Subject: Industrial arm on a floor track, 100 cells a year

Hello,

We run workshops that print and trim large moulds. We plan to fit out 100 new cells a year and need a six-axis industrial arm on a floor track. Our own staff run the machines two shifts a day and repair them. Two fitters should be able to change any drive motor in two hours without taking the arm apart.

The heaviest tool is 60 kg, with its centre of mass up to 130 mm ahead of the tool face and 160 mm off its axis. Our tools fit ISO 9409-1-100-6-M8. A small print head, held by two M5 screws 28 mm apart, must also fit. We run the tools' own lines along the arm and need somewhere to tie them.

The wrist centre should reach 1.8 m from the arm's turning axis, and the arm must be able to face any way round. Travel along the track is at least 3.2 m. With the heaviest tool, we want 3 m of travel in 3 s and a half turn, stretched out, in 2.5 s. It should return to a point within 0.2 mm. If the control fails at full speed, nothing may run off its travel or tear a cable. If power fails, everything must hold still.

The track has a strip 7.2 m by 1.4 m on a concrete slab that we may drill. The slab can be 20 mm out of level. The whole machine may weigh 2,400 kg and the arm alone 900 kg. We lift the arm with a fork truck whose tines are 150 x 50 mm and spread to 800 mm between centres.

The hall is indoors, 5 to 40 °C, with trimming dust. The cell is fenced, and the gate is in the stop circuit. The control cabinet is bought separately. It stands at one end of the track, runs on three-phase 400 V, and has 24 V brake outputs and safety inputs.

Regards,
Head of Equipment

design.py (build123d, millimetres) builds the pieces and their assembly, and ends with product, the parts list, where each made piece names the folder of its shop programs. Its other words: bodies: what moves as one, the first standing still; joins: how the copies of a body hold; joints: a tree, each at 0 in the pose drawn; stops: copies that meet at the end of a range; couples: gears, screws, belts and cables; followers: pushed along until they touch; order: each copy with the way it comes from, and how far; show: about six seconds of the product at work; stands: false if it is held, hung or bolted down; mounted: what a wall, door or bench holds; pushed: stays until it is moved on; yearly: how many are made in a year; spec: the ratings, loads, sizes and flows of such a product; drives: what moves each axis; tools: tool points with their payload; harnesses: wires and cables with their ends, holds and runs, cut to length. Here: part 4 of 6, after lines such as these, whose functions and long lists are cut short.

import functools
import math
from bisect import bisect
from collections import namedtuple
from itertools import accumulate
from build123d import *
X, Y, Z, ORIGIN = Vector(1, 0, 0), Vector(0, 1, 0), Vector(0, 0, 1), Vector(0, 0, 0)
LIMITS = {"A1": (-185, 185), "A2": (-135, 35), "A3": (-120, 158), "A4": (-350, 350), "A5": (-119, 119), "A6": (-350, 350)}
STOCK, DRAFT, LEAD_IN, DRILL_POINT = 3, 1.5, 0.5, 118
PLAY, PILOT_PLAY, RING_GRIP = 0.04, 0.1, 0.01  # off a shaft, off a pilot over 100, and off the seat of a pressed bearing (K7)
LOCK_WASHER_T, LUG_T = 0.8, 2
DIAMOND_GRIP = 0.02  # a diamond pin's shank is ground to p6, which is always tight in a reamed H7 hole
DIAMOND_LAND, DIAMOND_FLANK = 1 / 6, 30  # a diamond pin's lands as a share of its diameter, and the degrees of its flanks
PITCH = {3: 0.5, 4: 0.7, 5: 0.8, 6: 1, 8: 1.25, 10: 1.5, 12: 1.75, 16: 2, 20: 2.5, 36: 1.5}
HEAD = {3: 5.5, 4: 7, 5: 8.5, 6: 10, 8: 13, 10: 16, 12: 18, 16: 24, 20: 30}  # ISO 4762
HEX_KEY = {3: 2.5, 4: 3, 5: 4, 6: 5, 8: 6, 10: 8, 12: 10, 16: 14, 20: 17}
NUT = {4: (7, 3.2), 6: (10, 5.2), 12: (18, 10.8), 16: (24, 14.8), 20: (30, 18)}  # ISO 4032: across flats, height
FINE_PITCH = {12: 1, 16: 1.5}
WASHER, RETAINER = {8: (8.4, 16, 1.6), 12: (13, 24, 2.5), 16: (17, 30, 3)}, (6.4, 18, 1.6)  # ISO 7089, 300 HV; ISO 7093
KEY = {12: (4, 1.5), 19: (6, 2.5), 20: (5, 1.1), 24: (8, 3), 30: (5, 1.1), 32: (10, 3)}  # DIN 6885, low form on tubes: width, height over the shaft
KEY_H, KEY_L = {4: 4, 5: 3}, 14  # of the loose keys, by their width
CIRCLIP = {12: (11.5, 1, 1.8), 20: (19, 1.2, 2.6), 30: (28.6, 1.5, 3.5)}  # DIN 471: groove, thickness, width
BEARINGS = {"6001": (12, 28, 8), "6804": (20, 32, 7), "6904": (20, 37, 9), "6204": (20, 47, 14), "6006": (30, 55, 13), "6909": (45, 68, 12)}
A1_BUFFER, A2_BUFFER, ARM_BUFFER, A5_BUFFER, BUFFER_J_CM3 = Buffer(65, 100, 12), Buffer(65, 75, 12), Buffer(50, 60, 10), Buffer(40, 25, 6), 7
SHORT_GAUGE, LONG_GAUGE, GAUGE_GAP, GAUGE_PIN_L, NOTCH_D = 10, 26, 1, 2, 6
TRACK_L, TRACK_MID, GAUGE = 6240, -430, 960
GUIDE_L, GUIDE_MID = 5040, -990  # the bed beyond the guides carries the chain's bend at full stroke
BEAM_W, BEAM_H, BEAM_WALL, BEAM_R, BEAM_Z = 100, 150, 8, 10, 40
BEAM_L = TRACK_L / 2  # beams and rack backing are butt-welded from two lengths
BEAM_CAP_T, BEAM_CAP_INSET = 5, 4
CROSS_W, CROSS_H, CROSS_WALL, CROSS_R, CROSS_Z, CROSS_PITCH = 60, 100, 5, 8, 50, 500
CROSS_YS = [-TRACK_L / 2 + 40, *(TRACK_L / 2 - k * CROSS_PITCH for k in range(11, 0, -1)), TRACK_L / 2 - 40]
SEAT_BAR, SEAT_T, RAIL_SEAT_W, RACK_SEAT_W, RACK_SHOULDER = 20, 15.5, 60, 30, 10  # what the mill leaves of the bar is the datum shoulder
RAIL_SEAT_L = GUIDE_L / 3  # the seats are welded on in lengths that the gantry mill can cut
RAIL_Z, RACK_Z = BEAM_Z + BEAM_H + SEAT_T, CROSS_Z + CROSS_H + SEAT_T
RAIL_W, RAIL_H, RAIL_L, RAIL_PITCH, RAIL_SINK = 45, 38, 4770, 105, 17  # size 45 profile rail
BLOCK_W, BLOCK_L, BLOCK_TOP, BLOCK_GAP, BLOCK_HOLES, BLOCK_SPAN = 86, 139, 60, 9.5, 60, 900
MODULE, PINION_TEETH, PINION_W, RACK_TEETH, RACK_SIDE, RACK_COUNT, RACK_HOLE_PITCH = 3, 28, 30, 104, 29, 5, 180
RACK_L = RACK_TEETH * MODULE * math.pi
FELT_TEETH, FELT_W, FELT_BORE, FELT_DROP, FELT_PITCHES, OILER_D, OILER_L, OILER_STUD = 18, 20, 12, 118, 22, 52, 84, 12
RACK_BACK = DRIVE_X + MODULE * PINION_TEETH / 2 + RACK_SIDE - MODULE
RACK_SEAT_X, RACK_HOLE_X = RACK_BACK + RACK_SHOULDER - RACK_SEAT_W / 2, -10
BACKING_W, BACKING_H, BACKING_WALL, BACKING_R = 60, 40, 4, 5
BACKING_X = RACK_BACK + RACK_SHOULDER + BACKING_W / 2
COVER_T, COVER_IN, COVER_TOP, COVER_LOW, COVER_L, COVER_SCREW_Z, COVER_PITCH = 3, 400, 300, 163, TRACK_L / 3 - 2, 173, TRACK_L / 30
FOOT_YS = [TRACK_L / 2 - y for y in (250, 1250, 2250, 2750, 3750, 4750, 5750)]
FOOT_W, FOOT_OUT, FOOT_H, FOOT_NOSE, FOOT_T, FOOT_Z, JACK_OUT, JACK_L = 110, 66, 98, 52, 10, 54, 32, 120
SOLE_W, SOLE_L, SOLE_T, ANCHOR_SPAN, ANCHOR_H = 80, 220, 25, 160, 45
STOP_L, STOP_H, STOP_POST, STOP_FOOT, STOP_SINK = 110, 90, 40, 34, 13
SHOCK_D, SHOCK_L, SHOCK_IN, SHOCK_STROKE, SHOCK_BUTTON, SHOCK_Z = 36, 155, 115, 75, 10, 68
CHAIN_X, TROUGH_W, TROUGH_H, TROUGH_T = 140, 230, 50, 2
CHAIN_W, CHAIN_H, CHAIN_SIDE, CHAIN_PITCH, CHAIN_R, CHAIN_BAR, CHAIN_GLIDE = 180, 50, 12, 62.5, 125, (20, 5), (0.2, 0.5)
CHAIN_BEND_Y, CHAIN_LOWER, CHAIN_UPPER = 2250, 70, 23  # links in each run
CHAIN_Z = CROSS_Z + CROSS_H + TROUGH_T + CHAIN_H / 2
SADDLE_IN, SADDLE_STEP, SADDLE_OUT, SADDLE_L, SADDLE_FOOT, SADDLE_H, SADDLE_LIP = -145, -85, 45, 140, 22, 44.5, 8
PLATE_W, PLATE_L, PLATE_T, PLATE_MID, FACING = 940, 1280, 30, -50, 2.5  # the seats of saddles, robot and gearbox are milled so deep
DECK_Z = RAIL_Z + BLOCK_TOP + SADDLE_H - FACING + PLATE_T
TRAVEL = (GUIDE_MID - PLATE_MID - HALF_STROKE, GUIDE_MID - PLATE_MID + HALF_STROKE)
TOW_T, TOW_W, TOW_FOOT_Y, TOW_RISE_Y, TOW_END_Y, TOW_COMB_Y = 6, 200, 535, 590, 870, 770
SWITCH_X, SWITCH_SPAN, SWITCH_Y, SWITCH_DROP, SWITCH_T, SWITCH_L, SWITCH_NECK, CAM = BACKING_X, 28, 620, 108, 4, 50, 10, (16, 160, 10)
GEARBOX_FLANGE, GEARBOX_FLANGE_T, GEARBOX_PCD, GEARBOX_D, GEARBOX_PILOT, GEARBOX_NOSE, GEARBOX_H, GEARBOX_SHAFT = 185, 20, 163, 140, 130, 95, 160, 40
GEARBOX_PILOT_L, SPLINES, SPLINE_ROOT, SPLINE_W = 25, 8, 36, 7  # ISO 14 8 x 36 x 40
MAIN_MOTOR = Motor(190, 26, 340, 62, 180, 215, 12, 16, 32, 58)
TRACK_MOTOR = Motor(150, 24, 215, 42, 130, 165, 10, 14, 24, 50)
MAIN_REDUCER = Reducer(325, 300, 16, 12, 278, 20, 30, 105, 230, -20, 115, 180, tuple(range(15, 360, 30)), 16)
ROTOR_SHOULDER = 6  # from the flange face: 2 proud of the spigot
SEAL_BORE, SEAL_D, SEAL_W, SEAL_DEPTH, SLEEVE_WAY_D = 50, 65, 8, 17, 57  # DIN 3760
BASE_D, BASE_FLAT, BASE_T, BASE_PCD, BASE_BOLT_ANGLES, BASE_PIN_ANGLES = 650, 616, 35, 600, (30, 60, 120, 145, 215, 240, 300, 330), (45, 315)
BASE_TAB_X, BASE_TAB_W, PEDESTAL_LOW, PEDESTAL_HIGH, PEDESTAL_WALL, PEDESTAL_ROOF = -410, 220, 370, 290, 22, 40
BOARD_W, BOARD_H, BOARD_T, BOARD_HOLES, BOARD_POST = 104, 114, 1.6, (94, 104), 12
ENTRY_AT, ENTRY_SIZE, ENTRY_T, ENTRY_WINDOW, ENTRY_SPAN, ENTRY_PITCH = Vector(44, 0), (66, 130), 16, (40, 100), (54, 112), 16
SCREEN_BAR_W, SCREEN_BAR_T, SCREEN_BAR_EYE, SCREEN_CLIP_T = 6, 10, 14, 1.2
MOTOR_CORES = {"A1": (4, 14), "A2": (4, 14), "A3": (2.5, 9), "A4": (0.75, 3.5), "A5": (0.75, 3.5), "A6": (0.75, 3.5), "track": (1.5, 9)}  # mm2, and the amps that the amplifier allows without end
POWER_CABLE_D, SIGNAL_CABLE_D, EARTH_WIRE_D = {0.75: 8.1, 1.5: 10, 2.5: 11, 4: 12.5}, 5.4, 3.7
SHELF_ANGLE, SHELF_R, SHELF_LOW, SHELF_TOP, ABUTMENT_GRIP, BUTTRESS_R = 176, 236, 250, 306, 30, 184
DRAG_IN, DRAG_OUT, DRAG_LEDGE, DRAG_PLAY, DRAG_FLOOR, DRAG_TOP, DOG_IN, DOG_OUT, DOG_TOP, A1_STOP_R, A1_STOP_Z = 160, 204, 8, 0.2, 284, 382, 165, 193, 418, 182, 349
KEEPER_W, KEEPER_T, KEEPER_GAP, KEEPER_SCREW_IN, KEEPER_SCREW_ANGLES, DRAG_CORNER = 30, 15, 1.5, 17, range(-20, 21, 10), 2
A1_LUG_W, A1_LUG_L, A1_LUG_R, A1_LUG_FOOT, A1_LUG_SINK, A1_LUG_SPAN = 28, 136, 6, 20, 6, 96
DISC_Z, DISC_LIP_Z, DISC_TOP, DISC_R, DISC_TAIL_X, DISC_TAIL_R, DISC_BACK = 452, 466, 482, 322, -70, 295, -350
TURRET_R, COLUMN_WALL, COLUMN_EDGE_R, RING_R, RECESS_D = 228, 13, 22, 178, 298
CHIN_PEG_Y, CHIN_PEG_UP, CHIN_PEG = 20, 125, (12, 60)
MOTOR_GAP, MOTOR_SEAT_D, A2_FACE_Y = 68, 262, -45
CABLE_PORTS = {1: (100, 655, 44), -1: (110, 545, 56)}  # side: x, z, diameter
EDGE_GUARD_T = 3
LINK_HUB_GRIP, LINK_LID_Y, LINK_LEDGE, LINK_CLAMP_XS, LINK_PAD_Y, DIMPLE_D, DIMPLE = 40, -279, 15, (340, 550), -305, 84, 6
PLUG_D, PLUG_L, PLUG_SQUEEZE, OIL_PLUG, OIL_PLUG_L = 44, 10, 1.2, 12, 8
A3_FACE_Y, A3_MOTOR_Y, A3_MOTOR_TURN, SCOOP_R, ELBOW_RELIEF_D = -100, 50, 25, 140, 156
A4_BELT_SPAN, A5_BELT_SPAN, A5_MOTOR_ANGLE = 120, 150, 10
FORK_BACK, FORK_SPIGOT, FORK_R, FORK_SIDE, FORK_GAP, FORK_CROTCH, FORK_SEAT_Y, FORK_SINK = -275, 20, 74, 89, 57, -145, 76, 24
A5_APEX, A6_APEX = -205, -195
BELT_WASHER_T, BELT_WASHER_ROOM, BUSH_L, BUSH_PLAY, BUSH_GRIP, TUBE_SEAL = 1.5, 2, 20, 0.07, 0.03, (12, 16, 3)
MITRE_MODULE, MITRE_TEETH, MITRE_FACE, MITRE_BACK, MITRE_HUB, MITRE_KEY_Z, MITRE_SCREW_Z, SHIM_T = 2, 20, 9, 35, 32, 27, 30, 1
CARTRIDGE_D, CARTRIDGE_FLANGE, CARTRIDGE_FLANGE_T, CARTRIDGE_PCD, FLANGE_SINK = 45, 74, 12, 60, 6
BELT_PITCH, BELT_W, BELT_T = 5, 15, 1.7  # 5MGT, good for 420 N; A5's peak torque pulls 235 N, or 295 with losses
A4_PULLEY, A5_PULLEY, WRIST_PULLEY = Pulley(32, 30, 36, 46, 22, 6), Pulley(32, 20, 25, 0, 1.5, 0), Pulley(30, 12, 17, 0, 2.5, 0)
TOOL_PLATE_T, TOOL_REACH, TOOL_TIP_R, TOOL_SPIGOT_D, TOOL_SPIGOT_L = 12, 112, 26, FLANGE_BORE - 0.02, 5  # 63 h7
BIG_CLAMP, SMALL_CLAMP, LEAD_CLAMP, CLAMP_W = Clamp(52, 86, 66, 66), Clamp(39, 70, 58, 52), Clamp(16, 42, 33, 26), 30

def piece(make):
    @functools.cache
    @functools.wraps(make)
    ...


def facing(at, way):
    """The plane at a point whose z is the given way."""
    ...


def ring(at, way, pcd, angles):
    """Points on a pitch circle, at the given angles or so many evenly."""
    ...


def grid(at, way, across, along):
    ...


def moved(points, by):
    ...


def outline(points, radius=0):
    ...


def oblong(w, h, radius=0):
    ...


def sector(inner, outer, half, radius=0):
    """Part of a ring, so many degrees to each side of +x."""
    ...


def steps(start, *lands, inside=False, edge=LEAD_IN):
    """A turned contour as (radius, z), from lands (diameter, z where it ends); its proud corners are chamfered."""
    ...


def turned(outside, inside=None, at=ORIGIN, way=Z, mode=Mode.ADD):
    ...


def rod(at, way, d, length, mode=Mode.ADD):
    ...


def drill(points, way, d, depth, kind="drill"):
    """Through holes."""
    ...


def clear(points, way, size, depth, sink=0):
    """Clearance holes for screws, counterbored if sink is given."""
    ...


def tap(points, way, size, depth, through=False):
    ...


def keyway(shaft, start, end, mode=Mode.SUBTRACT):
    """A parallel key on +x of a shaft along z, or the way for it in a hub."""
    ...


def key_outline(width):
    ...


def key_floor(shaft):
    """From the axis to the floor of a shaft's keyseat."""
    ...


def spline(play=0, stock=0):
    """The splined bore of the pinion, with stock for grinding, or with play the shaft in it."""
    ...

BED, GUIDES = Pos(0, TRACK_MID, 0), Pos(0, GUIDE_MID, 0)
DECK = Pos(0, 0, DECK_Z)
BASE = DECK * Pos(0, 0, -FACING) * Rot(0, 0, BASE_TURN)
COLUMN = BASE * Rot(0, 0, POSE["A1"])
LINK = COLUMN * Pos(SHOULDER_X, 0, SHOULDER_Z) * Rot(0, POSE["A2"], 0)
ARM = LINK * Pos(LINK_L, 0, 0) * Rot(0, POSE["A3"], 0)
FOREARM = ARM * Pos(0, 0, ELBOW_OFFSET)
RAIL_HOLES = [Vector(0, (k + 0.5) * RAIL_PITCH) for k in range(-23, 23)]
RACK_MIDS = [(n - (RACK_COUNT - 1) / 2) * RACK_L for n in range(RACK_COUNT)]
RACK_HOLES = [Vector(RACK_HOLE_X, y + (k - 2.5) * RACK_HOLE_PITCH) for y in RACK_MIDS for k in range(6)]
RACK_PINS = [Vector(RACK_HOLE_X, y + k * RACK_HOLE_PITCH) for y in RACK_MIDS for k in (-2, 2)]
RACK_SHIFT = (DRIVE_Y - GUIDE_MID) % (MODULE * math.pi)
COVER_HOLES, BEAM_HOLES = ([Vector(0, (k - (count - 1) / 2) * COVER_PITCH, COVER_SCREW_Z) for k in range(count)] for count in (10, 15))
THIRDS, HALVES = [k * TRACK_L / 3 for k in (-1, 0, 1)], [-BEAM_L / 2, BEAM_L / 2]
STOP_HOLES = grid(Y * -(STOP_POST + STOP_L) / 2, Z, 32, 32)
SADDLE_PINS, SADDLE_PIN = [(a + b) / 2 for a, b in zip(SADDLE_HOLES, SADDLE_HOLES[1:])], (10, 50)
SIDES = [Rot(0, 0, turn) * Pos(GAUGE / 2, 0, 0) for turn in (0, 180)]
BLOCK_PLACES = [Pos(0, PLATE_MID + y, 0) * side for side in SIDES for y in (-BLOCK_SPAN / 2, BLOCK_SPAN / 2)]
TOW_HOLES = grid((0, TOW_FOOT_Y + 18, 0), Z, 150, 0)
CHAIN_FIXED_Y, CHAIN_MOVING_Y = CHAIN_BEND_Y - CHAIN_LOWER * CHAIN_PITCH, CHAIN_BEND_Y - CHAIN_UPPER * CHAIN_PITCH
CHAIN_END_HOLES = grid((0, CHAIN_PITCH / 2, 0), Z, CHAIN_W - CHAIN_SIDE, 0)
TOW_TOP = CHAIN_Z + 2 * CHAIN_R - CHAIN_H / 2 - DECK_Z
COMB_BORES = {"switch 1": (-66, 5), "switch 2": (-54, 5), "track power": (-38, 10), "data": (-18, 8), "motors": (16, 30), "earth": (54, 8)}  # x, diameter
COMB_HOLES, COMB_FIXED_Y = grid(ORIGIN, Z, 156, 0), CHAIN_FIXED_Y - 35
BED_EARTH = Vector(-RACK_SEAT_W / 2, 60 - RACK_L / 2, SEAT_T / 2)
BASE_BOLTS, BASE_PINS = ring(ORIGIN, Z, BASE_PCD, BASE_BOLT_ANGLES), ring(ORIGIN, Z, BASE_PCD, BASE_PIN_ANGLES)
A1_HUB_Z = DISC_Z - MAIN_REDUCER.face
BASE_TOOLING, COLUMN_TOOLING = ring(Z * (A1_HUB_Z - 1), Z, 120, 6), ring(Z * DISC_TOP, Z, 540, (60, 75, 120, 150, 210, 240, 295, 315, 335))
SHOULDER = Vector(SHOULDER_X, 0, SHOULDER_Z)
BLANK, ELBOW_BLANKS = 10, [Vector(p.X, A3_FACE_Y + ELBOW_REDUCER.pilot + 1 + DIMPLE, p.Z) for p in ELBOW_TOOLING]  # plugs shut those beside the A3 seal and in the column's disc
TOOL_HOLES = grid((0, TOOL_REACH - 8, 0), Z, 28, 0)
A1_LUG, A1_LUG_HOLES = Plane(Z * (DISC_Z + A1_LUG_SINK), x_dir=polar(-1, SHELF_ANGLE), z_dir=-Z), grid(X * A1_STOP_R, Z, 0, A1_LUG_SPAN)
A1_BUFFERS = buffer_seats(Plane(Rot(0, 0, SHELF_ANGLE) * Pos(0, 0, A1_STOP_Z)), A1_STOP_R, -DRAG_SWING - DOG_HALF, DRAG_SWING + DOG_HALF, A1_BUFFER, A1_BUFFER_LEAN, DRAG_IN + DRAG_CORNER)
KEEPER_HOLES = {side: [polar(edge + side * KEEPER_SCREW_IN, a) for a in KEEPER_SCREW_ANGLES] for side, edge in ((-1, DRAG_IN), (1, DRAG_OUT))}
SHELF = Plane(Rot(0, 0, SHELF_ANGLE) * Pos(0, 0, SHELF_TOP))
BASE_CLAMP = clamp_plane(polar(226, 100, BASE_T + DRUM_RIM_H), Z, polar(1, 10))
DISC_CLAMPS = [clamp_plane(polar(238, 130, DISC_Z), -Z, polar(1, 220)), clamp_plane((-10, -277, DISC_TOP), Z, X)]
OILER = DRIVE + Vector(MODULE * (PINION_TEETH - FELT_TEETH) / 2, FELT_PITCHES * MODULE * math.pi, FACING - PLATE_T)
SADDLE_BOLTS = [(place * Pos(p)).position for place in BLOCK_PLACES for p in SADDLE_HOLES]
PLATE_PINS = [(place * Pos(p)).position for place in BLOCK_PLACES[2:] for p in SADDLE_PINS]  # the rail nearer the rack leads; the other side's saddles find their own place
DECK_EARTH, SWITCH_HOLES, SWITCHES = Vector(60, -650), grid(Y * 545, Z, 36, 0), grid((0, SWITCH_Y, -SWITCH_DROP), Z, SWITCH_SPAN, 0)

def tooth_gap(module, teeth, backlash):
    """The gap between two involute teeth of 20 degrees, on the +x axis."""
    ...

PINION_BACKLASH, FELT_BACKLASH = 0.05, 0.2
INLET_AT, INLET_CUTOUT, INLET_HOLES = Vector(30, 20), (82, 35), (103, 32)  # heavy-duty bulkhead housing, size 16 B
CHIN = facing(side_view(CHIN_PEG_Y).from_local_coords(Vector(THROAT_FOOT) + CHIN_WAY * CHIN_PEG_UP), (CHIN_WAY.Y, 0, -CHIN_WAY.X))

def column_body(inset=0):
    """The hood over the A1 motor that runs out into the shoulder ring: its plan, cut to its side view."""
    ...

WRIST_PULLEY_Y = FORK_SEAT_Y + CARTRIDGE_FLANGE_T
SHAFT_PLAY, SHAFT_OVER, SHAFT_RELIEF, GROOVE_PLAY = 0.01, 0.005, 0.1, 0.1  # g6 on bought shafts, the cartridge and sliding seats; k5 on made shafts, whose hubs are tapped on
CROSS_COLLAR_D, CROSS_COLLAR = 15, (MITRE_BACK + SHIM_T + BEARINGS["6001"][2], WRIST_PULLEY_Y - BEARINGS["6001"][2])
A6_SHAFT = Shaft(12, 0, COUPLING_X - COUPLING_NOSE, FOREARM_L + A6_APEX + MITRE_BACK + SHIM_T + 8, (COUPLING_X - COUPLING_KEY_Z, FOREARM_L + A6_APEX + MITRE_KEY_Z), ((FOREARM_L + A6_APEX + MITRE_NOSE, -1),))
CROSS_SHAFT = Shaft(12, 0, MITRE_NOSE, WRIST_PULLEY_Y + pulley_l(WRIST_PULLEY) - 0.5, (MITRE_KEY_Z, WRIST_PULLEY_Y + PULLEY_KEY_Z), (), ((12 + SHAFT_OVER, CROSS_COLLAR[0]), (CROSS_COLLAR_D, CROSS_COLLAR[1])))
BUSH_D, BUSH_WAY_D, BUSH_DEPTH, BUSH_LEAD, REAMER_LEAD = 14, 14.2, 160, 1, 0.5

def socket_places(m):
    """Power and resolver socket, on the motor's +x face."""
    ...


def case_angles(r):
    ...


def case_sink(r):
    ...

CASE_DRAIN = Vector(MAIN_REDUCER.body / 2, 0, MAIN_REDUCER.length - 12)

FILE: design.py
PINION_Z = RACK_Z - DECK_Z + FACING + 0.5


@piece
def make_gearbox_case():
    """Its flange stands on z = 0."""
    m = TRACK_MOTOR
    with BuildPart() as case:
        ribs = [land for z in range(44, 116, 12) for land in ((GEARBOX_D, z), (GEARBOX_D - 6, z + 4))]
        turned(steps(-GEARBOX_NOSE, (96, -GEARBOX_PILOT_L), (GEARBOX_PILOT - PLAY, 0), (GEARBOX_FLANGE, GEARBOX_FLANGE_T), *ribs, (GEARBOX_D, GEARBOX_H - 24), edge=1))
        extrude(Pos(0, 0, GEARBOX_H - 24) * oblong(m.side, m.side, m.corner / 2), 24)
        turned(steps(-GEARBOX_NOSE, (50.1, 10), (110, 70), (44.1, 90), (60, 110), (44.1, GEARBOX_H - 5), (m.pilot, GEARBOX_H), edge=0), mode=Mode.SUBTRACT)
        clear(ring(ORIGIN, Z, GEARBOX_PCD, 8), Z, 10, GEARBOX_FLANGE_T)
        tap(ring(Z * GEARBOX_H, Z, m.pcd, 4), -Z, m.screw, 24, through=True)
    return case.part


@piece
def make_gearbox_output():
    with BuildPart() as carrier:
        turned(steps(PINION_Z + PINION_W, (50, 10.05), (109, 69.95)))
        extrude(Pos(0, 0, PINION_Z + 1) * spline(SHAFT_PLAY), PINION_W - 1)
        tap([Z * (PINION_Z + 1)], Z, 12, 26)
    return carrier.part


@piece
def make_gearbox_input():
    m = TRACK_MOTOR
    with BuildPart() as sun:
        turned(steps(70.5, (44, 90.05), (59, 109.95), (44, GEARBOX_H - 8)))
        rod(Z * GEARBOX_H, -Z, m.shaft, m.shaft_l + 2, Mode.SUBTRACT)
        keyway(m.shaft, GEARBOX_H - m.shaft_l, GEARBOX_H)
    return sun.part


@piece
def make_lubricator():
    """An oil cartridge that hangs by its stud; its hollow axle feeds the felt pinion."""
    with BuildPart() as oiler:
        turned(steps(-OILER_STUD, (8, 0), (20, 6), (OILER_D, OILER_L), (20, FELT_DROP - PLAY), (FELT_BORE - PLAY, FELT_DROP + FELT_W + PLAY), (20, FELT_DROP + FELT_W + 3)))
    return oiler.part

@piece
def make_felt_pinion():
    with BuildPart() as felt:
        with BuildSketch():
            Circle(MODULE * (FELT_TEETH + 2) / 2)
            Circle(FELT_BORE / 2, mode=Mode.SUBTRACT)
            with PolarLocations(0, FELT_TEETH, 180 / FELT_TEETH):
                add(tooth_gap(MODULE, FELT_TEETH, FELT_BACKLASH), mode=Mode.SUBTRACT)
        extrude(amount=FELT_W)
    return felt.part


@piece
def make_bearing_ring(name, outer):
    bore, outside, width = BEARINGS[name]
    split, groove = bore + 0.32 * (outside - bore), bore + 0.2 * (outside - bore)
    with BuildPart() as part:
        if outer:
            turned(steps(0, (outside, width), edge=0.3), steps(0, (split + 3, 0.3), (split + 0.06, 0.3 * width + 0.03), (groove + 0.06, 0.7 * width - 0.03), (split + 0.06, width - 0.3), (split + 3, width), edge=0))
        else:
            turned(steps(0, (split, 0.3 * width), (groove, 0.7 * width), (split, width), edge=0), steps(0, (bore, width), inside=True, edge=0.3))
    return part.part


@piece
def make_steady_bush():
    """Steadies the A6 shaft in the A5 shaft. It bears 3 N at 5.3 m/s at most, a twentieth of its rating, so its oil lasts its life."""
    r = (BUSH_D + BUSH_GRIP) / 2
    with BuildPart() as bush:
        turned([(r - 0.2, 0), (r, BUSH_LEAD), (r, BUSH_L - BUSH_LEAD), (r - 0.2, BUSH_L)], steps(0, (A6_SHAFT.d + BUSH_PLAY, BUSH_L), inside=True, edge=0.2))
    return bush.part


@piece
def make_shaft_seal():
    lip, rim = SEAL_BORE / 2, SEAL_D / 2
    with BuildPart() as seal:
        turned([(rim - 2, SEAL_W - 2), (rim - 2, 0), (rim - LEAD_IN, 0), (rim, 1), (rim, SEAL_W)], [(lip + 3, SEAL_W - 2), (lip + 3, 1), (lip + 1, 1), (lip, 2), (lip + 1, SEAL_W)])
    return seal.part


@piece
def make_tube_seal():
    bore, outside, width = TUBE_SEAL
    with BuildPart() as seal:
        turned(steps(0, (outside, width), edge=0.3), [(bore / 2 + 0.8, 0), (bore / 2, width - 0.6), (bore / 2 + 0.5, width)])
    return seal.part


@piece
def make_key(width):
    with BuildPart() as key:
        extrude(key_outline(width), KEY_H[width])
    return key.part


@piece
def make_circlip(d):
    # Its eyes are left off
    groove, t, width = CIRCLIP[d]
    with BuildPart() as clip:
        extrude(sector(groove / 2, groove / 2 + width, 168), t)
    return clip.part


@piece
def make_plug(size):
    with BuildPart() as plug:
        turned(steps(-OIL_PLUG_L, (size, 0)))
        with BuildSketch():
            RegularPolygon(size / 4, 6, major_radius=False)
        extrude(amount=-5, mode=Mode.SUBTRACT)
    return plug.part


@piece
def make_washer(bore, outside, t):
    with BuildPart() as washer:
        turned(steps(0, (outside, t), edge=0), steps(0, (bore, t), edge=0))
    return washer.part


@piece
def make_screw(standard, size, length):
    with BuildPart() as screw:
        rod(ORIGIN, -Z, size, length)
        top = {"ISO4762": size, "ISO7380": 0.55 * size, "ISO4017": 0.625 * size}.get(standard, 0)
        if standard == "ISO4762":
            rod(ORIGIN, Z, HEAD[size], top)
        elif standard == "ISO7380":
            turned([(0.875 * size, 0), (0.875 * size, 0.15 * top), (0.72 * size, 0.6 * top), (0.42 * size, top)])
        elif standard == "ISO4017":
            with BuildSketch():
                RegularPolygon(NUT[size][0] / 2, 6, major_radius=False)
            extrude(amount=top)
        if standard in ("ISO4762", "ISO7380", "ISO4026"):
            with BuildSketch(Plane.XY.offset(top)):
                RegularPolygon({"ISO4762": HEX_KEY[size], "ISO7380": 0.65 * size, "ISO4026": size / 2}[standard] / 2, 6, major_radius=False)
            extrude(amount=-0.4 * size, mode=Mode.SUBTRACT)
    return screw.part


@piece
def make_nut(size, thin=False):
    with BuildPart() as nut:
        with BuildSketch():
            RegularPolygon(NUT[size][0] / 2, 6, major_radius=False)
            Circle(size / 2, mode=Mode.SUBTRACT)
        extrude(amount=size / 2 if thin else NUT[size][1])
    return nut.part


@piece
def make_dowel(d, length):
    with BuildPart() as dowel:
        turned(steps(0, (d, length)))
    return dowel.part


@piece
def make_diamond_pin(d, length):
    """Its round shank is pressed in. The head bears with two lands on y only, so its hole may lie 0.12 off either way along x."""
    shank, r, land = length / 2 - LEAD_IN, (d - PLAY) / 2, d * DIAMOND_LAND
    slope = math.tan(math.radians(DIAMOND_FLANK))
    tip = math.sqrt(r ** 2 - (land / 2) ** 2) + land / 2 / slope
    with BuildPart() as pin:
        turned(steps(0, (d + DIAMOND_GRIP, shank), (2 * r, length)))
        with BuildSketch(Plane.XY.offset(shank)):
            Circle(d)
            add(outline([(tip * slope, 0), (0, tip), (-tip * slope, 0), (0, -tip)]), mode=Mode.SUBTRACT)
        extrude(amount=length - shank, mode=Mode.SUBTRACT)
    return pin.part


@piece
def make_board_post():
    with BuildPart() as post:
        with BuildSketch():
            RegularPolygon(2.75, 6, major_radius=False)
        extrude(amount=BOARD_POST)
        tap([ORIGIN], Z, 3, BOARD_POST, through=True)
    return post.part


@piece
def make_shock_absorber():
    # Body, lock ring and rod are drawn as one, at rest
    with BuildPart() as shock:
        ring_z = STOP_POST - SHOCK_IN
        turned(steps(-SHOCK_L, (SHOCK_D, ring_z), (SHOCK_D + 8, ring_z + 8), (SHOCK_D, 0), (10, SHOCK_STROKE), (28, SHOCK_STROKE + SHOCK_BUTTON)))
    return shock.part


@piece
def make_floor_anchor():
    # Its 125 in the concrete are left off
    with BuildPart() as anchor:
        turned(steps(-ANCHOR_H, (16, 0), edge=1))
    return anchor.part


@piece
def make_buffer(b):
    """It stands on z = 0, bonded to a steel plate with a stud; A1's has a plate at each end and a tapped hole."""
    with BuildPart() as buffer:
        turned(steps(0, (b.d, b.length), edge=1))
        if b == A1_BUFFER:
            tap([ORIGIN], Z, b.thread, b.thread)
        else:
            rod(ORIGIN, -Z, b.thread, 1.5 * b.thread)
    return buffer.part


@piece
def make_edge_guard(side):
    """A rubber strip that lines a cable port of the column."""
    x, z, d = CABLE_PORTS[side]
    with BuildPart() as guard:
        turned(steps(0, (d - PILOT_PLAY, DISC_R), edge=0), steps(0, (d - 2 * EDGE_GUARD_T, DISC_R), edge=0), at=Vector(x, 0, z), way=Y * side)
        add(column_body(), mode=Mode.INTERSECT)
        add(column_body(COLUMN_WALL), mode=Mode.SUBTRACT)
    return guard.part


@piece
def make_gauge_cartridge(reach):
    # Pin, body and cap are drawn as one, at rest
    with BuildPart() as gauge:
        turned([(0.3, -reach), (1.5, 1.2 - reach), (1.5, GAUGE_PIN_L - reach), *steps(GAUGE_PIN_L - reach, (8, 0), (15, 4), (12, 12))])
    return gauge.part


@piece
def make_travel_switch():
    with BuildPart() as switch:
        turned(steps(-SWITCH_L, (12, 0), (10, SWITCH_NECK)))
    return switch.part


@piece
def make_port_plug():
    with BuildPart() as plug:
        turned(steps(-PLUG_L, (PLUG_D + PLUG_SQUEEZE, 0), (PLUG_D + 8, 2)))
        rod(Z * 2, -Z, PLUG_D - 6, PLUG_L, Mode.SUBTRACT)
    return plug.part


@piece
def make_clamp(c):
    # Its two halves are drawn as one
    with BuildPart() as clamp:
        extrude(oblong(c.length, CLAMP_W, 4), c.height)
        rod((0, -CLAMP_W / 2, c.height / 2), Y, c.bore, CLAMP_W, Mode.SUBTRACT)
        clear(grid(Z * c.height, Z, c.span, 0), -Z, 6, c.height, sink=6)
    return clamp.part


@piece
def make_strain_relief():
    # Its two halves are drawn as one
    with BuildPart() as comb:
        extrude(oblong(CHAIN_W - 6, CLAMP_W, 4), CHAIN_H)
        for x, d in COMB_BORES.values():
            rod((x, -CLAMP_W / 2, CHAIN_H / 2), Y, d, CLAMP_W, Mode.SUBTRACT)
        clear(COMB_HOLES, Z, 6, CHAIN_H)
    return comb.part


# Place and diameter of each cable in the entry: the motor cables lie on one side of the screen bar, the resolver cables on the other.
ENTRY_WAYS = {f"{axis} {use}": (Vector(side * (SCREEN_BAR_W + d) / 2, (k - 2.5) * ENTRY_PITCH), d) for k, axis in enumerate(LIMITS)
              for use, side, d in (("power", 1, POWER_CABLE_D[MOTOR_CORES[axis][0]]), ("resolver", -1, SIGNAL_CABLE_D))}
EARTH_WAY, SCREEN_BAR_HOLES = (Vector(-14, -2 * ENTRY_PITCH), EARTH_WIRE_D), grid(ORIGIN, Z, 0, ENTRY_SPAN[1])


@piece
def make_cable_entry():
    # The halves of its frame and the slit grommets are drawn as one
    with BuildPart() as entry:
        extrude(oblong(*ENTRY_SIZE, 6), ENTRY_T)
        for at, d in (*ENTRY_WAYS.values(), EARTH_WAY):
            drill([at], Z, d, ENTRY_T)
        clear(grid(ORIGIN, Z, *ENTRY_SPAN), Z, 4, ENTRY_T)
        tap(moved(SCREEN_BAR_HOLES, Z * ENTRY_T), -Z, 6, 11)
    return entry.part


@piece
def make_screen_bar():
    """Each cable's screen is turned back over its jacket, and a spring clip presses it on the bar."""
    # Bar and clips are drawn as one
    with BuildPart() as bar:
        with BuildSketch():
            Rectangle(SCREEN_BAR_W, ENTRY_SPAN[1])
            with Locations(SCREEN_BAR_HOLES):
                Circle(SCREEN_BAR_EYE / 2)
            for at, d in ENTRY_WAYS.values():
                with Locations(at):
                    Circle(d / 2 + SCREEN_CLIP_T)
                    Circle(d / 2, mode=Mode.SUBTRACT)
        extrude(amount=SCREEN_BAR_T)
        clear(SCREEN_BAR_HOLES, Z, 6, SCREEN_BAR_T)
    return bar.part


INLET_H, INLET_BACK, PANEL_SOCKET_H, PANEL_SOCKET_L = 28, 10, 14, 20


@piece
def make_motor_inlet():
    with BuildPart() as inlet:
        extrude(oblong(INLET_HOLES[0] + 10, INLET_HOLES[1] + 12, 4), 4)
        extrude(oblong(INLET_HOLES[0] - 10, 43, 4), INLET_H)
        extrude(oblong(INLET_CUTOUT[0] - 1, INLET_CUTOUT[1] - 1, 3), -INLET_BACK)
        clear(grid(ORIGIN, Z, *INLET_HOLES), Z, 4, 4)
    return inlet.part


@piece
def make_panel_socket(size):
    with BuildPart() as socket:
        turned(steps(-PANEL_SOCKET_L, (16, 0), (21, 4), (size, PANEL_SOCKET_H)))
    return socket.part


@piece
def make_print_head():
    """A small filament head on the tool plate's front: feed motor, heater block with its nozzle, and fan."""
    with BuildPart() as head:
        extrude(Pos(0, -22) * oblong(42, 42, 6), 26)
        extrude(Pos(0, 9) * oblong(30, 22, 2), 24)
        extrude(Pos(0, 26) * oblong(30, 12, 2), 30)
        turned([(5, 24), (5, 29), (1, 35)], at=Y * 9)
        tap(moved(TOOL_HOLES, Y * -TOOL_REACH), Z, 5, 10)
    return head.part


# ======== Pieces and their materials
ORANGE, RED, BLACK, STEEL = "#d9601a paint", "#d9503a paint", "#1c1d1e paint", "steel"
S235, DC01, IRON, A356, ALLOY, C45 = "mild steel S235", "steel DC01", "ductile iron", "aluminium A356", "aluminium 6061-T6", "steel C45"
MADE = [
    (S235, RED, "Beam, Beam cap, Cross member, Rail seat, Rack seat, Rack backing, Foot bracket, End stop, Saddle, Switch bracket, Switch cam"),
    (DC01, RED, "Chain trough"),
    (DC01, "#e46a45 paint", "Rail cover"),
    (S235, "#7d6e4b paint", "Carriage plate"),
    (S235, BLACK, "Sole plate, Tow bracket, Band strap, Gauge post, Fork pocket, Pocket foot, Pocket arm"),
    (DC01, BLACK, "Drum left, Drum right, Band, Hose hood, Connector panel, Box back, Data lid"),
    ("aluminium 6063-T6", BLACK, "Junction box, Data box"),
    (IRON, ORANGE, "Base, Column"),
    (A356, ORANGE, "Link arm, Arm housing, Wrist fork, Swing body"),
    (ALLOY, ORANGE, "Shoulder lid, Elbow lid, Motor plate, Wrist collar, Wrist cover, Wrist cap"),
    (ALLOY, BLACK, "Motor spacer"),
    (S235, ORANGE, "Bracket angle"),
    (S235, "#6b5540 paint", "Triangle bracket"),
    (S235, "blackened steel", "Pinion washer, Belt washer, Tool plate, Inner keeper, Outer keeper"),
    (C45, "blackened steel", "Tool flange, Coupling, Bearing cartridge, Roller eccentric, Belt roller, Wrist pulley, Mesh bush"),
    ("alloy steel 42CrMo4", STEEL, "A4 shaft, A5 shaft, A6 shaft, Cross shaft, Drag stop, Stop lug"),
    ("case-hardening steel 16MnCr5", STEEL, "Pinion"),
    ("aluminium 7075-T6", "aluminium", "A4 pulley, A5 pulley, Motor pulley, Long motor pulley"),
    ("FR4", "green", "Resolver board"),
]
PIECES = {name: {"folder": name.lower().replace(" ", "_"), "material": material, "finish": finish} for material, finish, names in MADE for name in names.split(", ")}


def buy(name, what, finish, grams, material="steel", stud=None, **more):
    """stud: diameter, pitch and length of a male thread below z = 0."""
    PIECES[name] = {"bought": what, "finish": finish, "material": material, "grams": grams, **more}
    if stud:
        PIECES[name]["threads"] = [{"male": True, "d": stud[0], "pitch": stud[1], "from": [0, 0, 0], "to": [0, 0, -stud[2]]}]


for kind, rating, grams in (("Main", "4.9 kW 27 Nm", 26000), ("Elbow", "3.3 kW 16 Nm", 18000), ("Wrist", "1.2 kW 4 Nm", 7000), ("Track", "4.4 kW 16 Nm", 17000)):
    for part, finish, share in (("motor", BLACK, 0.75), ("rotor", STEEL, 0.25)):
        buy(f"{kind} {part}", f"AC servo motor 400 V {rating} with resolver, thermistor and 24 V holding brake" + ", slotted flange" * (kind == "Wrist"), finish, grams * share)
# The two main reducers are alike outside and stand as one piece, though their ratios differ
for kind, what, grams in (("Main", "cycloidal reducer size 500, 4900 Nm, ratio 141 (A1) or 171 (A2)", 57000), ("Elbow", "cycloidal reducer size 160, 1600 Nm, ratio 141", 20000),
                          ("Roll", "cycloidal reducer size 42 with hollow input, 412 Nm, tilting moment 1660 Nm, ratio 100", 6300),
                          ("Bend", "cycloidal reducer size 25, 245 Nm, 612 Nm peak, ratio 100", 3800), ("Flange", "compact cycloidal reducer 180 Nm, ratio 80", 3200)):
    for part, finish, share in zip(("case", "hub", "input"), (ORANGE, STEEL, STEEL), (0.27, 0.69, 0.04) if kind == "Roll" else (0.38, 0.59, 0.03)):
        buy(f"{kind} reducer {part}", what + ", sealed, with output bearing", finish, grams * share)
for part, finish, grams in (("case", "#2b2d2e paint", 13000), ("output", STEEL, 6000), ("input", STEEL, 900)):
    buy(f"Gearbox {part}", "planetary gearbox size 142, ratio 7, splined shaft ISO 14 8 x 36 x 40", finish, grams)
for name, finish, grams, material in (("Lubricator", "grey plastic", 220, "PA6-GF30"), ("Felt pinion", "felt", 15, "felt")):
    buy(name, "rack lubricator 120 ml with felt pinion module 3", finish, grams, material, (8, PITCH[8], OILER_STUD) if name == "Lubricator" else None)
buy("Rail", f"profile rail size 45 x {RAIL_L}", STEEL, 49600)
buy("Guide block", "ball guide block size 45, low", STEEL, 2700)
buy("Rack", "hardened rack module 3, 29 x 29, matched set of five lengths of 980", "blackened steel", 28000)
for part, grams in (("lying", 8800), ("towed", 3400)):
    buy(f"Chain {part}", "energy chain 35 x 156, R125, 99 links", "black plastic", grams, "PA6-GF30")
buy("Strain relief", "cable clamp block, six ways", "black plastic", 220, "PP")
buy("Shock absorber", "safety shock absorber M36 x 1.5, stroke 75, 1500 J, with lock ring", "blackened steel", 1000, "steel", (SHOCK_D, PITCH[SHOCK_D], SHOCK_L))
buy("Floor anchor", "resin anchor M16 x 170", "zinc steel", 70, "steel", (16, PITCH[16], ANCHOR_H))
for name, b, grams in (("A1 buffer", A1_BUFFER, 600), ("A2 buffer", A2_BUFFER, 380), ("Arm buffer", ARM_BUFFER, 190), ("A5 buffer", A5_BUFFER, 60)):
    joules = 10 * int(BUFFER_J_CM3 * math.pi * b.d ** 2 * b.length / 40000)
    buy(name, f"polyurethane buffer {b.d} x {b.length}, M{b.thread}, 95 Shore A, {joules} J", "black rubber", grams, "TPU", None if b == A1_BUFFER else (b.thread, PITCH[b.thread], 1.5 * b.thread))
for width, height in KEY_H.items():
    buy(f"Key {width}", f"parallel key DIN 6885 A {width} x {height} x {KEY_L}", STEEL, 1.6)
for size, (_, t, _) in CIRCLIP.items():
    buy(f"Circlip {size}", f"circlip DIN 471 {size} x {t}", "blackened steel", size / 20, "spring steel")
for name in ("Edge guard left", "Edge guard right"):
    buy(name, "rubber edge strip 3 thick, cut to length", "black rubber", 7, "rubber EPDM")
buy("Steady bush 12", f"oiled sintered bush ISO 2795 {A6_SHAFT.d} x {BUSH_D} x {BUSH_L}", "bronze", 5, "bronze")
buy("Shaft seal", f"radial shaft seal DIN 3760 {SEAL_BORE} x {SEAL_D} x {SEAL_W}", "black rubber", 12, "rubber FKM")
buy("Tube seal", "radial lip seal 12 x 16 x 3", "black rubber", 0.6, "rubber FKM")
buy("Retaining washer", "large washer ISO 7093 M6", "zinc steel", 2.8)
buy("Oil plug", "headless oil plug M12, with sealant", "zinc steel", 6, "steel", (OIL_PLUG, PITCH[OIL_PLUG], OIL_PLUG_L))
buy("Blanking plug", "headless plug M10, with sealant", ORANGE, 4, "steel", (BLANK, PITCH[BLANK], OIL_PLUG_L))
buy("Port plug", "sealing plug 44", "black rubber", 8, "rubber EPDM")
for size in (6, 8):
    buy(f"Lock washer M{size}", f"serrated lock washer DIN 6798 A for M{size}", "zinc steel", size / 20)
buy("Motor socket", "M23 angled socket, turnable", "nickel", 70, "zinc", (16, 2, 6))
buy("Motor inlet", "heavy-duty bulkhead socket size 16 B, 40 poles, 500 V 16 A", "grey paint", 320, "aluminium A380")
buy("Panel socket", "M12 panel socket, 8 poles, with leads", "nickel", 25, "brass C360", (16, FINE_PITCH[16], PANEL_SOCKET_L))
buy("Data socket", "M17 panel inlet, 6 pins, with leads", "nickel", 35, "brass C360", (16, FINE_PITCH[16], PANEL_SOCKET_L))
buy("Board post", "hexagon spacer M3 x 12", "brass", 2, "brass C360")
for reach in (SHORT_GAUGE, LONG_GAUGE):
    buy(f"Gauge cartridge {reach}", f"zeroing gauge cartridge M8 with cap, reach {reach}, pin stroke 5", "zinc steel", 12 + reach / 2, "steel", (8, PITCH[8], reach - GAUGE_PIN_L))
buy("Cable entry", "split cable entry frame, IP65, with a slit grommet that seals and grips each of 13 cables", "black plastic", 160, "PA6-GF30")
buy("Screen bar", "tinned screen bar with 12 spring clips", "nickel", 90, "brass C360")
buy("Travel switch", "inductive switch M12 x 1, range 4, 24 V, normally closed", "nickel", 30, "brass C360", (12, FINE_PITCH[12], SWITCH_L))
buy("Print head", "filament print head", "#4a3a30 paint", 420, "aluminium 6061-T6")
for name, clamp in (("Large clamp", BIG_CLAMP), ("Small clamp", SMALL_CLAMP), ("Lead clamp", LEAD_CLAMP)):
    buy(name, f"two-part hose clamp DIN 3015, {clamp.bore}", "black plastic", 2 * clamp.bore, "PP")
for bore in (12, 20):
    buy(f"Mitre gear {bore}", f"hardened mitre gear module 2, 20 teeth, bore {bore} with keyway", STEEL, 130 - 2 * bore)
    buy(f"Shim {bore}", f"shim ring DIN 988 {bore} x 1", STEEL, 1)
BELTS = {"A4 belt": (A4_PULLEY, A4_BELT_SPAN), "A5 belt": (A5_PULLEY, A5_BELT_SPAN), "A5 wrist belt": (WRIST_PULLEY, -A5_APEX), "A6 wrist belt": (WRIST_PULLEY, -A6_APEX)}
for name, (wheel, span) in BELTS.items():
    buy(name, f"toothed belt {2 * span + wheel.teeth * BELT_PITCH}-5MGT-{BELT_W}", "black rubber", 30, "rubber CR")
for name, grams in (("6001", 22), ("6804", 18), ("6904", 37), ("6204", 106), ("6006", 116), ("6909", 130)):
    for part, share in (("inner", 0.25), ("outer", 0.75)):
        buy(f"Bearing {name} {part}", f"sealed ball bearing {name}-2RS C3" + ", creep-free, with O-rings in its outer ring" * (name == "6904"), STEEL, grams * share)

# ======== Places, bodies and order of assembly
# Screws on reducers, stops and guides are of grade 12.9. All screws but those of the earth lugs go in with thread locker.
# Pressed bearing rings and pins also get retaining compound, and flanges, lids and covers liquid sealant; neither is drawn
# The robot works inside its user's fence, whose gate lies in the stop circuit, so carriage and rack have no guards of their own.
PLACES, BODIES, JOINS, BENCHES = {}, {"bed": []}, [], [[]]
SCREW_NAMES = {"ISO4762": "Screw", "ISO7380": "Button screw", "ISO4017": "Hex bolt", "ISO4026": "Set screw", "ROD": "Jack stud"}


def point(frame, at=ORIGIN):
    return [round(v, 4) for v in (frame * Pos(Vector(at))).position]


def heading(frame, way):
    return [round(v, 7) for v in (frame * Pos(Vector(way).normalized())).position - frame.position]


def on(frame, at, way=Z, turn=0):
    return frame * facing(at, way).location * Rot(0, 0, turn)


def place(name, body, *places):
    first = len(PLACES.setdefault(name, []))
    PLACES[name] += places
    copies = [f"{name}-{first + k + 1}" for k in range(len(places))]
    BODIES.setdefault(body, []).extend(copies)
    return copies


def put(copies, frame, way, travel):
    BENCHES[-1].append({"put": copies, "from": heading(frame, way), "travel": travel} if BENCHES[-1] else {"put": copies})
    return copies


def fit(name, body, places, way=Z, travel=100, to=(), by=None):
    """Places copies and puts them in, each from the given way of its own frame."""
    places = places if isinstance(places, list) else [places]
    copies, together = place(name, body, *places), {}
    for copy, frame in zip(copies, places):
        together.setdefault(tuple(heading(frame, way)), []).append(copy)
    for start, batch in together.items():
        put(batch, Pos(), start, travel)
    JOINS.extend([copy, other, by] for copy in copies for other in to)
    return copies


def begin():
    BENCHES.append([])


def mount(group, frame, way, travel):
    built = BENCHES.pop()
    first = not BENCHES[-1]
    BENCHES[-1] += [{"group": group, "steps": built}, {"put": ["@" + group], **({} if first else {"from": heading(frame, way), "travel": travel})}]


def screws(body, frame, points, out, size, length, standard="ISO4762"):
    name = f"{SCREW_NAMES[standard]} M{size}x{length}"
    PIECES[name] = {"bought": f"{standard} M{size}x{length}"}
    return fit(name, body, [on(frame, p, out) for p in points], Z, length + 2)


def screws_from_aside(body, frame, points, size, length, reach):
    """Screws under an overhang: each is brought in toward the frame's z axis, and then dropped."""
    for p in points:
        screws(body, frame, [p], Z, size, length)
        by_way(frame, Z * (length + 2), Vector(p.X, p.Y).normalized() * reach)


def by_way(frame, *moves):
    """The last step goes by these moves, listed from its place outward."""
    BENCHES[-1][-1] = {"put": BENCHES[-1][-1]["put"], "path": [[v * move.length for v in heading(frame, move)] for move in moves]}


def nuts(body, frame, points, out, size, travel=30, thin=False):
    name = f"Thin nut M{size}" if thin else f"Nut M{size}"
    PIECES[name] = {"bought": f"ISO4035 M{size}x{FINE_PITCH[size]}" if thin else f"ISO4032 M{size}"}
    return fit(name, body, [on(frame, p, out) for p in points], Z, travel)


def washered_screws(body, frame, seats, out, size, length):
    """Hardened washers keep the heads from sinking into the light alloy."""
    PIECES[f"Washer M{size}"] = {"bought": f"ISO7089 M{size}"}
    fit(f"Washer M{size}", body, [on(frame, p, out) for p in seats], Z, 100)
    screws(body, frame, moved(seats, out * WASHER[size][2]), out, size, length)


def link_hub_screws(x, r, y, length):
    washered_screws("link", LINK, ring((x, y - LINK_HUB_GRIP, 0), Y, r.hub_pcd, r.hub_angles), -Y, r.hub_screw, length)


def earth_ring(copy, size, frame, z, out):
    return {"on": copy, "by": f"ring M{size}", "at": point(frame, Z * z), "out": heading(frame, out), "row": heading(frame, Z)}


def earth_stud(body, frame, t, out):
    """A stud through a sheet whose face is the frame's z = 0; gives the end of the lead whose lug lies between its nuts."""
    stud, lug_z = screws(body, frame, [Z * -t], -Z, 6, 20)[0], LOCK_WASHER_T + NUT[6][1]
    for z in (0, lug_z + LUG_T):
        fit("Lock washer M6", body, frame * Pos(0, 0, z), Z, 30)
        nuts(body, frame, [Z * (z + LOCK_WASHER_T)], Z, 6)
    return earth_ring(stud, 6, frame, lug_z, out)


def earth_screw(body, frame, out, size=8, length=16):
    fit(f"Lock washer M{size}", body, frame, Z, 10)
    return earth_ring(screws(body, frame, [Z * (LOCK_WASHER_T + LUG_T)], Z, size, length)[0], size, frame, LOCK_WASHER_T, out)


def dowels(body, frame, points, d, length, to):
    PIECES[f"Dowel {d}x{length}"] = {"bought": f"ISO2338 {d}x{length}"}
    return fit(f"Dowel {d}x{length}", body, [on(frame, p) for p in points], Z, length, to, "press")


def diamond_pins(body, frame, points, d, length, to, datum):
    """They clock a piece about the dowel or spigot at datum, toward which they are relieved."""
    name = f"Diamond pin {d}x{length}"
    buy(name, f"hardened diamond locating pin {d} x {length}, shank ground to p6", STEEL, round(d * d * length / 200))
    return fit(name, body, [frame * Plane(p, x_dir=datum - p, z_dir=Z).location for p in points], Z, length, to, "press")


def dowel_and_diamond(body, frame, points, d, length, to):
    dowels(body, frame, points[:1], d, length, to)
    diamond_pins(body, frame, points[1:], d, length, to, points[0])


def key(body, frame, z, d, shaft):
    """Taps a key into a shaft that lies along the frame's z."""
    fit(f"Key {KEY[d][0]}", body, on(frame, (key_floor(d), 0, z), X), Z, 6, shaft, "press")


def set_screw(body, frame, z, d, length):
    """It bears on the key, and only keeps the hub from creeping along it."""
    screws(body, frame, [(d / 2 + KEY[d][1] + length, 0, z)], X, 5, length, "ISO4026")


def circlip(body, s, which=0):
    """It is opened with pliers and closes in its groove."""
    face, side = s.clips[which]
    BENCHES[-1].append({"put": place(f"Circlip {s.d}", body, on(FOREARM, X * face, X * side)), "in_place": "opened"})


def bearing(name, inner, outer, frame, way, travel, seat_in=()):
    rings = place(f"Bearing {name} inner", inner, frame) + place(f"Bearing {name} outer", outer, frame)
    JOINS.extend([rings[1], other, "press"] for other in seat_in)
    return put(rings, frame, way, travel)


def reducer(kind, frame, case, hub, rotor, way=Z, travel=200):
    return put([c for part, body in (("case", case), ("hub", hub), ("input", rotor)) for c in place(f"{kind} reducer {part}", body, frame)], frame, way, travel)


def case_screws(r, body, frame, length):
    screws(body, frame, ring(Z * (r.flange - case_sink(r)), Z, r.pcd, case_angles(r)), Z, r.screw, length)


def buffers(name, body, frame, seats):
    fit(name, body, [frame * plane.location for plane in seats], Z, 20)


SOCKETS = {}


def motor(axis, kind, m, frame, body, rotor, length, aims, key_turn=0, wheel=None):
    """aims: how far each socket is turned from pointing at the flange. wheel: name and sizes of its pulley."""
    begin()
    put(place(f"{kind} motor", body, frame) + place(f"{kind} rotor", rotor, frame * Rot(0, 0, key_turn)), frame, Z, 0)
    seats = [frame * Plane(at, x_dir=-Z, z_dir=X).location * Rot(0, 0, aim) for at, aim in zip(socket_places(m), aims)]
    SOCKETS[axis] = list(zip(fit("Motor socket", body, seats, Z, 20), seats))
    if wheel:
        shoulder = on(frame, Z * -ROTOR_SHOULDER, -Z)
        fit(wheel[0], rotor, shoulder, Z, 60)
        set_screw(rotor, shoulder, wheel[1].screw_z, m.shaft, 8)
    mount(f"{axis} motor", frame, Z, 520 if kind == "Main" else 120)
    screws(body, frame, ring(Z * m.flange, Z, m.pcd, 4), Z, m.screw, length)


def mitre_gear(bore, body, frame, way, shaft):
    key(body, frame, MITRE_KEY_Z, bore, shaft)
    fit(f"Mitre gear {bore}", body, frame, way, 60)
    set_screw(body, frame, MITRE_SCREW_Z, bore, 8 if bore == 12 else 5)


def wrist_pulley(body, frame):
    fit("Wrist pulley", body, frame * Pos(0, 0, WRIST_PULLEY_Y), Z, 30)


def cartridge(body, frame, spun):
    """A cross shaft with its mitre gear and pulley; frame and spun stand on the gear's apex, with z outward. The outer rings are a sliding fit."""
    begin()
    fit("Bearing cartridge", "fork", frame * Pos(0, 0, FORK_SEAT_Y))
    inner = bearing("6001", body, "fork", frame * Pos(0, 0, MITRE_BACK + SHIM_T), -Z, 20)[0]
    bar = fit("Cross shaft", body, spun * Pos(0, 0, CROSS_SHAFT.start), Z, 80, [inner], "press")
    JOINS.append([bearing("6001", body, "fork", frame * Pos(0, 0, CROSS_COLLAR[1]), Z, 30)[0], bar[0], "press"])
    fit("Shim 12", body, spun * Pos(0, 0, MITRE_BACK), -Z, 30)
    mitre_gear(12, body, spun, -Z, bar)
    key(body, spun, CROSS_SHAFT.keys[1], CROSS_SHAFT.d, bar)
    wrist_pulley(body, spun)
    mount(body + " cartridge", frame, Z, 100)
    screws("fork", frame, ring(Z * (WRIST_PULLEY_Y - FLANGE_SINK), Z, CARTRIDGE_PCD, 4), Z, 5, 16)


def belt(name, body, frame, toward, wheel, travel):
    fit(name, body, frame * Pos(0, 0, wheel.hub_l + 1.5) * Rot(0, 0, toward), Z, travel)


# ---- The bed: MAG welded, stress-relieved and straightened to 2 mm; then seats and shoulders are milled, ground and drilled in line
SIDE_FRAMES, RAIL_FRAMES = ([frame * side for side in SIDES] for frame in (BED, GUIDES))
FEET = [[Pos(0, y, 0) * side * Pos(BEAM_W / 2, 0, 0) for y in FOOT_YS] for side in SIDE_FRAMES]
JACKS = [Vector(point(foot, X * JACK_OUT)) for feet in FEET for foot in feet]
TROUGH_Z, SPANS = CROSS_Z + CROSS_H, {}


def weld(name, places, length, way, to):
    """Welds each copy, which is so long along the track, to those of the given copies that lie beside it."""
    copies = []
    for at in places:
        low, high = at.position.Y - length / 2, at.position.Y + length / 2
        copies += fit(name, "bed", at, way, 100, [other for other in to + copies if SPANS[other][0] <= high and low <= SPANS[other][1]], "weld")
        SPANS[copies[-1]] = low, high
    return copies


beams = [weld("Beam", [BED * Pos(0, y, BEAM_Z) * SIDES[0] for y in HALVES], BEAM_L, X, [])]
members = weld("Cross member", [BED * Pos(0, y, CROSS_Z) for y in CROSS_YS], CROSS_W, -X, beams[0])
beams += [weld("Beam", [BED * Pos(0, y, BEAM_Z) * SIDES[1] for y in HALVES], BEAM_L, X, members)]
for beam, side, rail, feet in zip(beams, SIDE_FRAMES, RAIL_FRAMES, FEET):
    weld("Beam cap", [on(side, (0, end * TRACK_L / 2, BEAM_Z + BEAM_H / 2), Y * end) for end in (-1, 1)], BEAM_CAP_T, Z, beam)
    weld("Rail seat", [rail * Pos(0, k * RAIL_SEAT_L, RAIL_Z - SEAT_T) for k in (-1, 0, 1)], RAIL_SEAT_L - 1, Z, beam)
    weld("Foot bracket", [foot * Pos(0, 0, FOOT_Z) for foot in feet], FOOT_W, X, beam)
backing = weld("Rack backing", [BED * Pos(BACKING_X, y, TROUGH_Z) for y in HALVES], BEAM_L, Z, members)
RACK_SEATS = [GUIDES * Pos(RACK_SEAT_X, RACK_SHIFT + y, TROUGH_Z) for y in RACK_MIDS]
weld("Rack seat", RACK_SEATS, RACK_L - 1, Z, backing + members)
weld("Switch cam", [Pos(SWITCH_X + at.X, at.Y + y, TROUGH_Z + BACKING_H) for at, y in zip(SWITCHES, TRAVEL)], CAM[1], Z, backing)
weld("Chain trough", [BED * Pos(CHAIN_X, y, TROUGH_Z) for y in THIRDS], COVER_L, Z, members)
screws("bed", Pos(), moved(JACKS, Z * (JACK_L + 1)), Z, 20, JACK_L, "ROD")
nuts("bed", Pos(), moved(JACKS, Z * FOOT_Z), -Z, 20, 80)
nuts("bed", Pos(), moved(JACKS, Z * (FOOT_Z + FOOT_T)), Z, 20, 80)
SOLES = fit("Sole plate", "bed", [Pos(at) for at in JACKS], -Z, 30)
ANCHOR_PLACES = [p for at in JACKS for p in grid(at, Z, 0, ANCHOR_SPAN)]
ANCHORS = fit("Floor anchor", "bed", [Pos(at + Z * ANCHOR_H) for at in ANCHOR_PLACES], Z, SOLE_T + 2)
nuts("bed", Pos(), moved(ANCHOR_PLACES, Z * SOLE_T), Z, 16)
BED_STUD = earth_screw("bed", on(RACK_SEATS[0], BED_EARTH, -X), -X)
fit("Rail", "bed", [side * Pos(0, 0, RAIL_Z) for side in RAIL_FRAMES], Z, 50)
screws("bed", Pos(), [point(side, p + Z * (RAIL_Z + RAIL_H - RAIL_SINK)) for side in RAIL_FRAMES for p in RAIL_HOLES], Z, 12, 35)
RACK = GUIDES * Pos(RACK_BACK, RACK_SHIFT, RACK_Z)
fit("Rack", "bed", RACK, Z, 100)
screws("bed", RACK, moved(RACK_HOLES, Z * (RACK_SIDE - 8.5)), Z, 8, 35)
for k in range(RACK_COUNT):
    dowels("bed", RACK, moved(RACK_PINS[2 * k:2 * k + 2], Z * -14), 8, 40, [f"Rack seat-{k + 1}"])

# It is one chain, whose bend rolls at half the carriage's speed and lies in the trough over the whole stroke; here its halves slide
CHAIN = Pos(CHAIN_X, CHAIN_BEND_Y, CHAIN_Z + CHAIN_R)
put(place("Chain lying", "bed", CHAIN) + place("Chain towed", "carriage", CHAIN), BED, Z, 100)

# ---- Carriage
put(place("Guide block", "carriage", *(at * Pos(0, 0, RAIL_Z) for at in BLOCK_PLACES)), BED, -Y, 4200)
fit("Saddle", "carriage", [at * Pos(0, 0, RAIL_Z + BLOCK_TOP) for at in BLOCK_PLACES], Z, 30)
screws("carriage", Pos(), [point(at, p) for at in BLOCK_PLACES for p in grid(Z * (RAIL_Z + BLOCK_TOP + SADDLE_FOOT - 10), Z, BLOCK_HOLES, BLOCK_HOLES)], Z, 10, 25)
STOPS = [side * Rot(0, 0, turn) * Pos(0, GUIDE_L / 2, RAIL_Z) for side in RAIL_FRAMES for turn in (0, 180)]
fit("End stop", "bed", STOPS, Z, 50)

screws("bed", Pos(), [point(stop, p + Z * (STOP_FOOT - STOP_SINK)) for stop in STOPS for p in STOP_HOLES], Z, 12, 35)
fit("Shock absorber", "bed", [on(stop, (0, -SHOCK_IN, SHOCK_Z), -Y) for stop in STOPS], Z, SHOCK_L - SHOCK_IN + STOP_POST + 5)
for side in SIDE_FRAMES:
    fit("Rail cover", "bed", [side * Pos(BEAM_W / 2, y, COVER_LOW) for y in THIRDS], X, 220)
    screws("bed", side, [p for y in THIRDS for p in moved(COVER_HOLES, (BEAM_W / 2 + COVER_T, y, 0))], X, 6, 10, "ISO7380")
for k, saddle in enumerate(("Saddle-3", "Saddle-4")):
    dowel_and_diamond("carriage", DECK, moved(PLATE_PINS[2 * k:2 * k + 2], Z * (FACING - PLATE_T - SADDLE_PIN[1] / 2)), *SADDLE_PIN, [saddle])
begin()
fit("Carriage plate", "carriage", DECK)
put(place("Lubricator", "carriage", on(DECK, OILER, -Z)) + place("Felt pinion", "felt pinion", on(DECK, OILER - Z * FELT_DROP, -Z)), DECK, -Z, 20)
mount("carriage plate", DECK, Z, 170)
screws("carriage", DECK, moved(SADDLE_BOLTS, Z * -12.5), Z, 12, 35)
begin()
fit("Switch bracket", "carriage", DECK * Pos(SWITCH_X, 0, 0))
SWITCH_TOPS = moved(SWITCHES, (SWITCH_X, 0, 23))
fit("Travel switch", "carriage", [DECK * Pos(at) for at in SWITCH_TOPS], Z, 60)
for z, out in ((SWITCH_T, Z), (0, -Z)):  # the nuts set the gap of 2.5 to the cams
    nuts("carriage", DECK, moved(SWITCHES, (SWITCH_X, 0, z)), out, 12, thin=True)
mount("travel switches", DECK, Z, 150)
screws("carriage", DECK, moved(SWITCH_HOLES, (SWITCH_X, 0, SWITCH_T)), Z, 6, 16)
fit("Tow bracket", "carriage", DECK * Pos(CHAIN_X, TOW_FOOT_Y, 0), -Y, 80)
screws("carriage", DECK, moved(TOW_HOLES, (CHAIN_X, 0, TOW_T)), Z, 8, 20)
COMBS = [Vector(CHAIN_X, COMB_FIXED_Y, TROUGH_Z + TROUGH_T), Vector(CHAIN_X, TOW_COMB_Y, DECK_Z + TOW_TOP)]
for body, comb, y in zip(("bed", "carriage"), COMBS, (CHAIN_FIXED_Y, CHAIN_MOVING_Y)):
    fit("Strain relief", body, Pos(comb), Z, 60)
    holes = moved(COMB_HOLES, comb) + moved(CHAIN_END_HOLES, (CHAIN_X, y, comb.Z))
    screws(body, Pos(), moved(holes, Z * CHAIN_H), Z, 6, 60)
    if body == "bed":
        nuts(body, Pos(), moved(holes, Z * -TROUGH_T), -Z, 6, 12)

# ---- Base and column, joined on the bench by the A1 reducer
dowel_and_diamond("carriage", BASE, moved(BASE_PINS, Z * -25), 20, 50, ["Carriage plate-1"])
A1_GEAR, A2_GEAR, A3_GEAR = on(COLUMN, Z * DISC_Z, -Z), on(COLUMN, SHOULDER + Y * A2_FACE_Y, -Y), on(ARM, Y * A3_FACE_Y, -Y)
begin()
fit("Column", "column", COLUMN)
for name, out in (("Edge guard left", Y), ("Edge guard right", -Y)):
    fit(name, "column", COLUMN, out, 80, ["Column-1"], "glue")
fit("Blanking plug", "column", [on(COLUMN, p) for p in COLUMN_TOOLING], Z, 10)
dowels("column", COLUMN * CHIN.location, [Z * -COLUMN_WALL], *CHIN_PEG, ["Column-1"])
fit("Stop lug", "column", COLUMN * A1_LUG.location, Z, 20)
screws("column", COLUMN * A1_LUG.location, moved(A1_LUG_HOLES, Z * A1_LUG_FOOT), Z, 16, 45)
reducer("Main", A1_GEAR, "column", "carriage", "A1 rotor")
PLACES["Main reducer hub"][0] = on(BASE, Z * DISC_Z, -Z)
case_screws(MAIN_REDUCER, "column", A1_GEAR, 50)
fit("Oil plug", "column", on(A1_GEAR, CASE_DRAIN, X), Z, 10)
CLAMPS = {}


def clamp_on(hold, name, c, body, frame, plane, length):
    CLAMPS[hold] = {"by": fit(name, body, frame * plane.location, Z, 40)[0], "at": point(frame * plane.location, Z * c.height / 2), "along": heading(frame, plane.y_dir)}
    screws(body, frame * plane.location, grid(Z * (c.height - 6), Z, c.span, 0), Z, 6, length)


for hold, plane in zip(("under disc", "on disc"), DISC_CLAMPS):
    clamp_on(hold, "Large clamp", BIG_CLAMP, "column", COLUMN, plane, 70)
begin()
fit("Base", "carriage", BASE)
clamp_on("base", "Large clamp", BIG_CLAMP, "carriage", BASE, BASE_CLAMP, 70)
for plane in A1_BUFFERS:
    put(place("A1 buffer", "carriage", BASE * plane.location), BASE, Z, 80)
    screws("carriage", BASE * plane.location, [Z * -ABUTMENT_GRIP], -Z, A1_BUFFER.thread, 40)
DRAG = BASE * Rot(0, 0, SHELF_ANGLE) * Pos(0, 0, DRAG_FLOOR)
fit("Drag stop", "drag stop", DRAG, Z, 80)
for name, side in (("Inner keeper", -1), ("Outer keeper", 1)):
    fit(name, "carriage", BASE * SHELF.location, Z, 120)
    screws("carriage", BASE * SHELF.location, moved(KEEPER_HOLES[side], Z * KEEPER_T), Z, 10, 30)
mount("base", BASE, -Z, 60)
screws("carriage", BASE, ring(Z * (A1_HUB_Z - PEDESTAL_ROOF), Z, MAIN_REDUCER.hub_pcd, MAIN_REDUCER.hub_angles), -Z, 16, 65)
mount("base and column", BASE, Z, 500)
screws_from_aside("carriage", BASE, moved(BASE_BOLTS, Z * BASE_T), 20, 60, 120)
fit("Shaft seal", "column", on(COLUMN, Z * (DISC_Z + MOTOR_GAP - SEAL_DEPTH)), Z, 520, ["Column-1"], "press")
motor("A1", "Main", MAIN_MOTOR, on(COLUMN, Z * (DISC_Z + MOTOR_GAP), Z, 180), "column", "A1 rotor", 35, (0, 35), key_turn=180)
reducer("Main", A2_GEAR, "column", "link", "A2 rotor")
PLACES["Main reducer hub"][1] = on(LINK, Y * A2_FACE_Y, -Y)
case_screws(MAIN_REDUCER, "column", A2_GEAR, 50)
fit("Oil plug", "column", on(A2_GEAR, CASE_DRAIN, X), Z, 10)
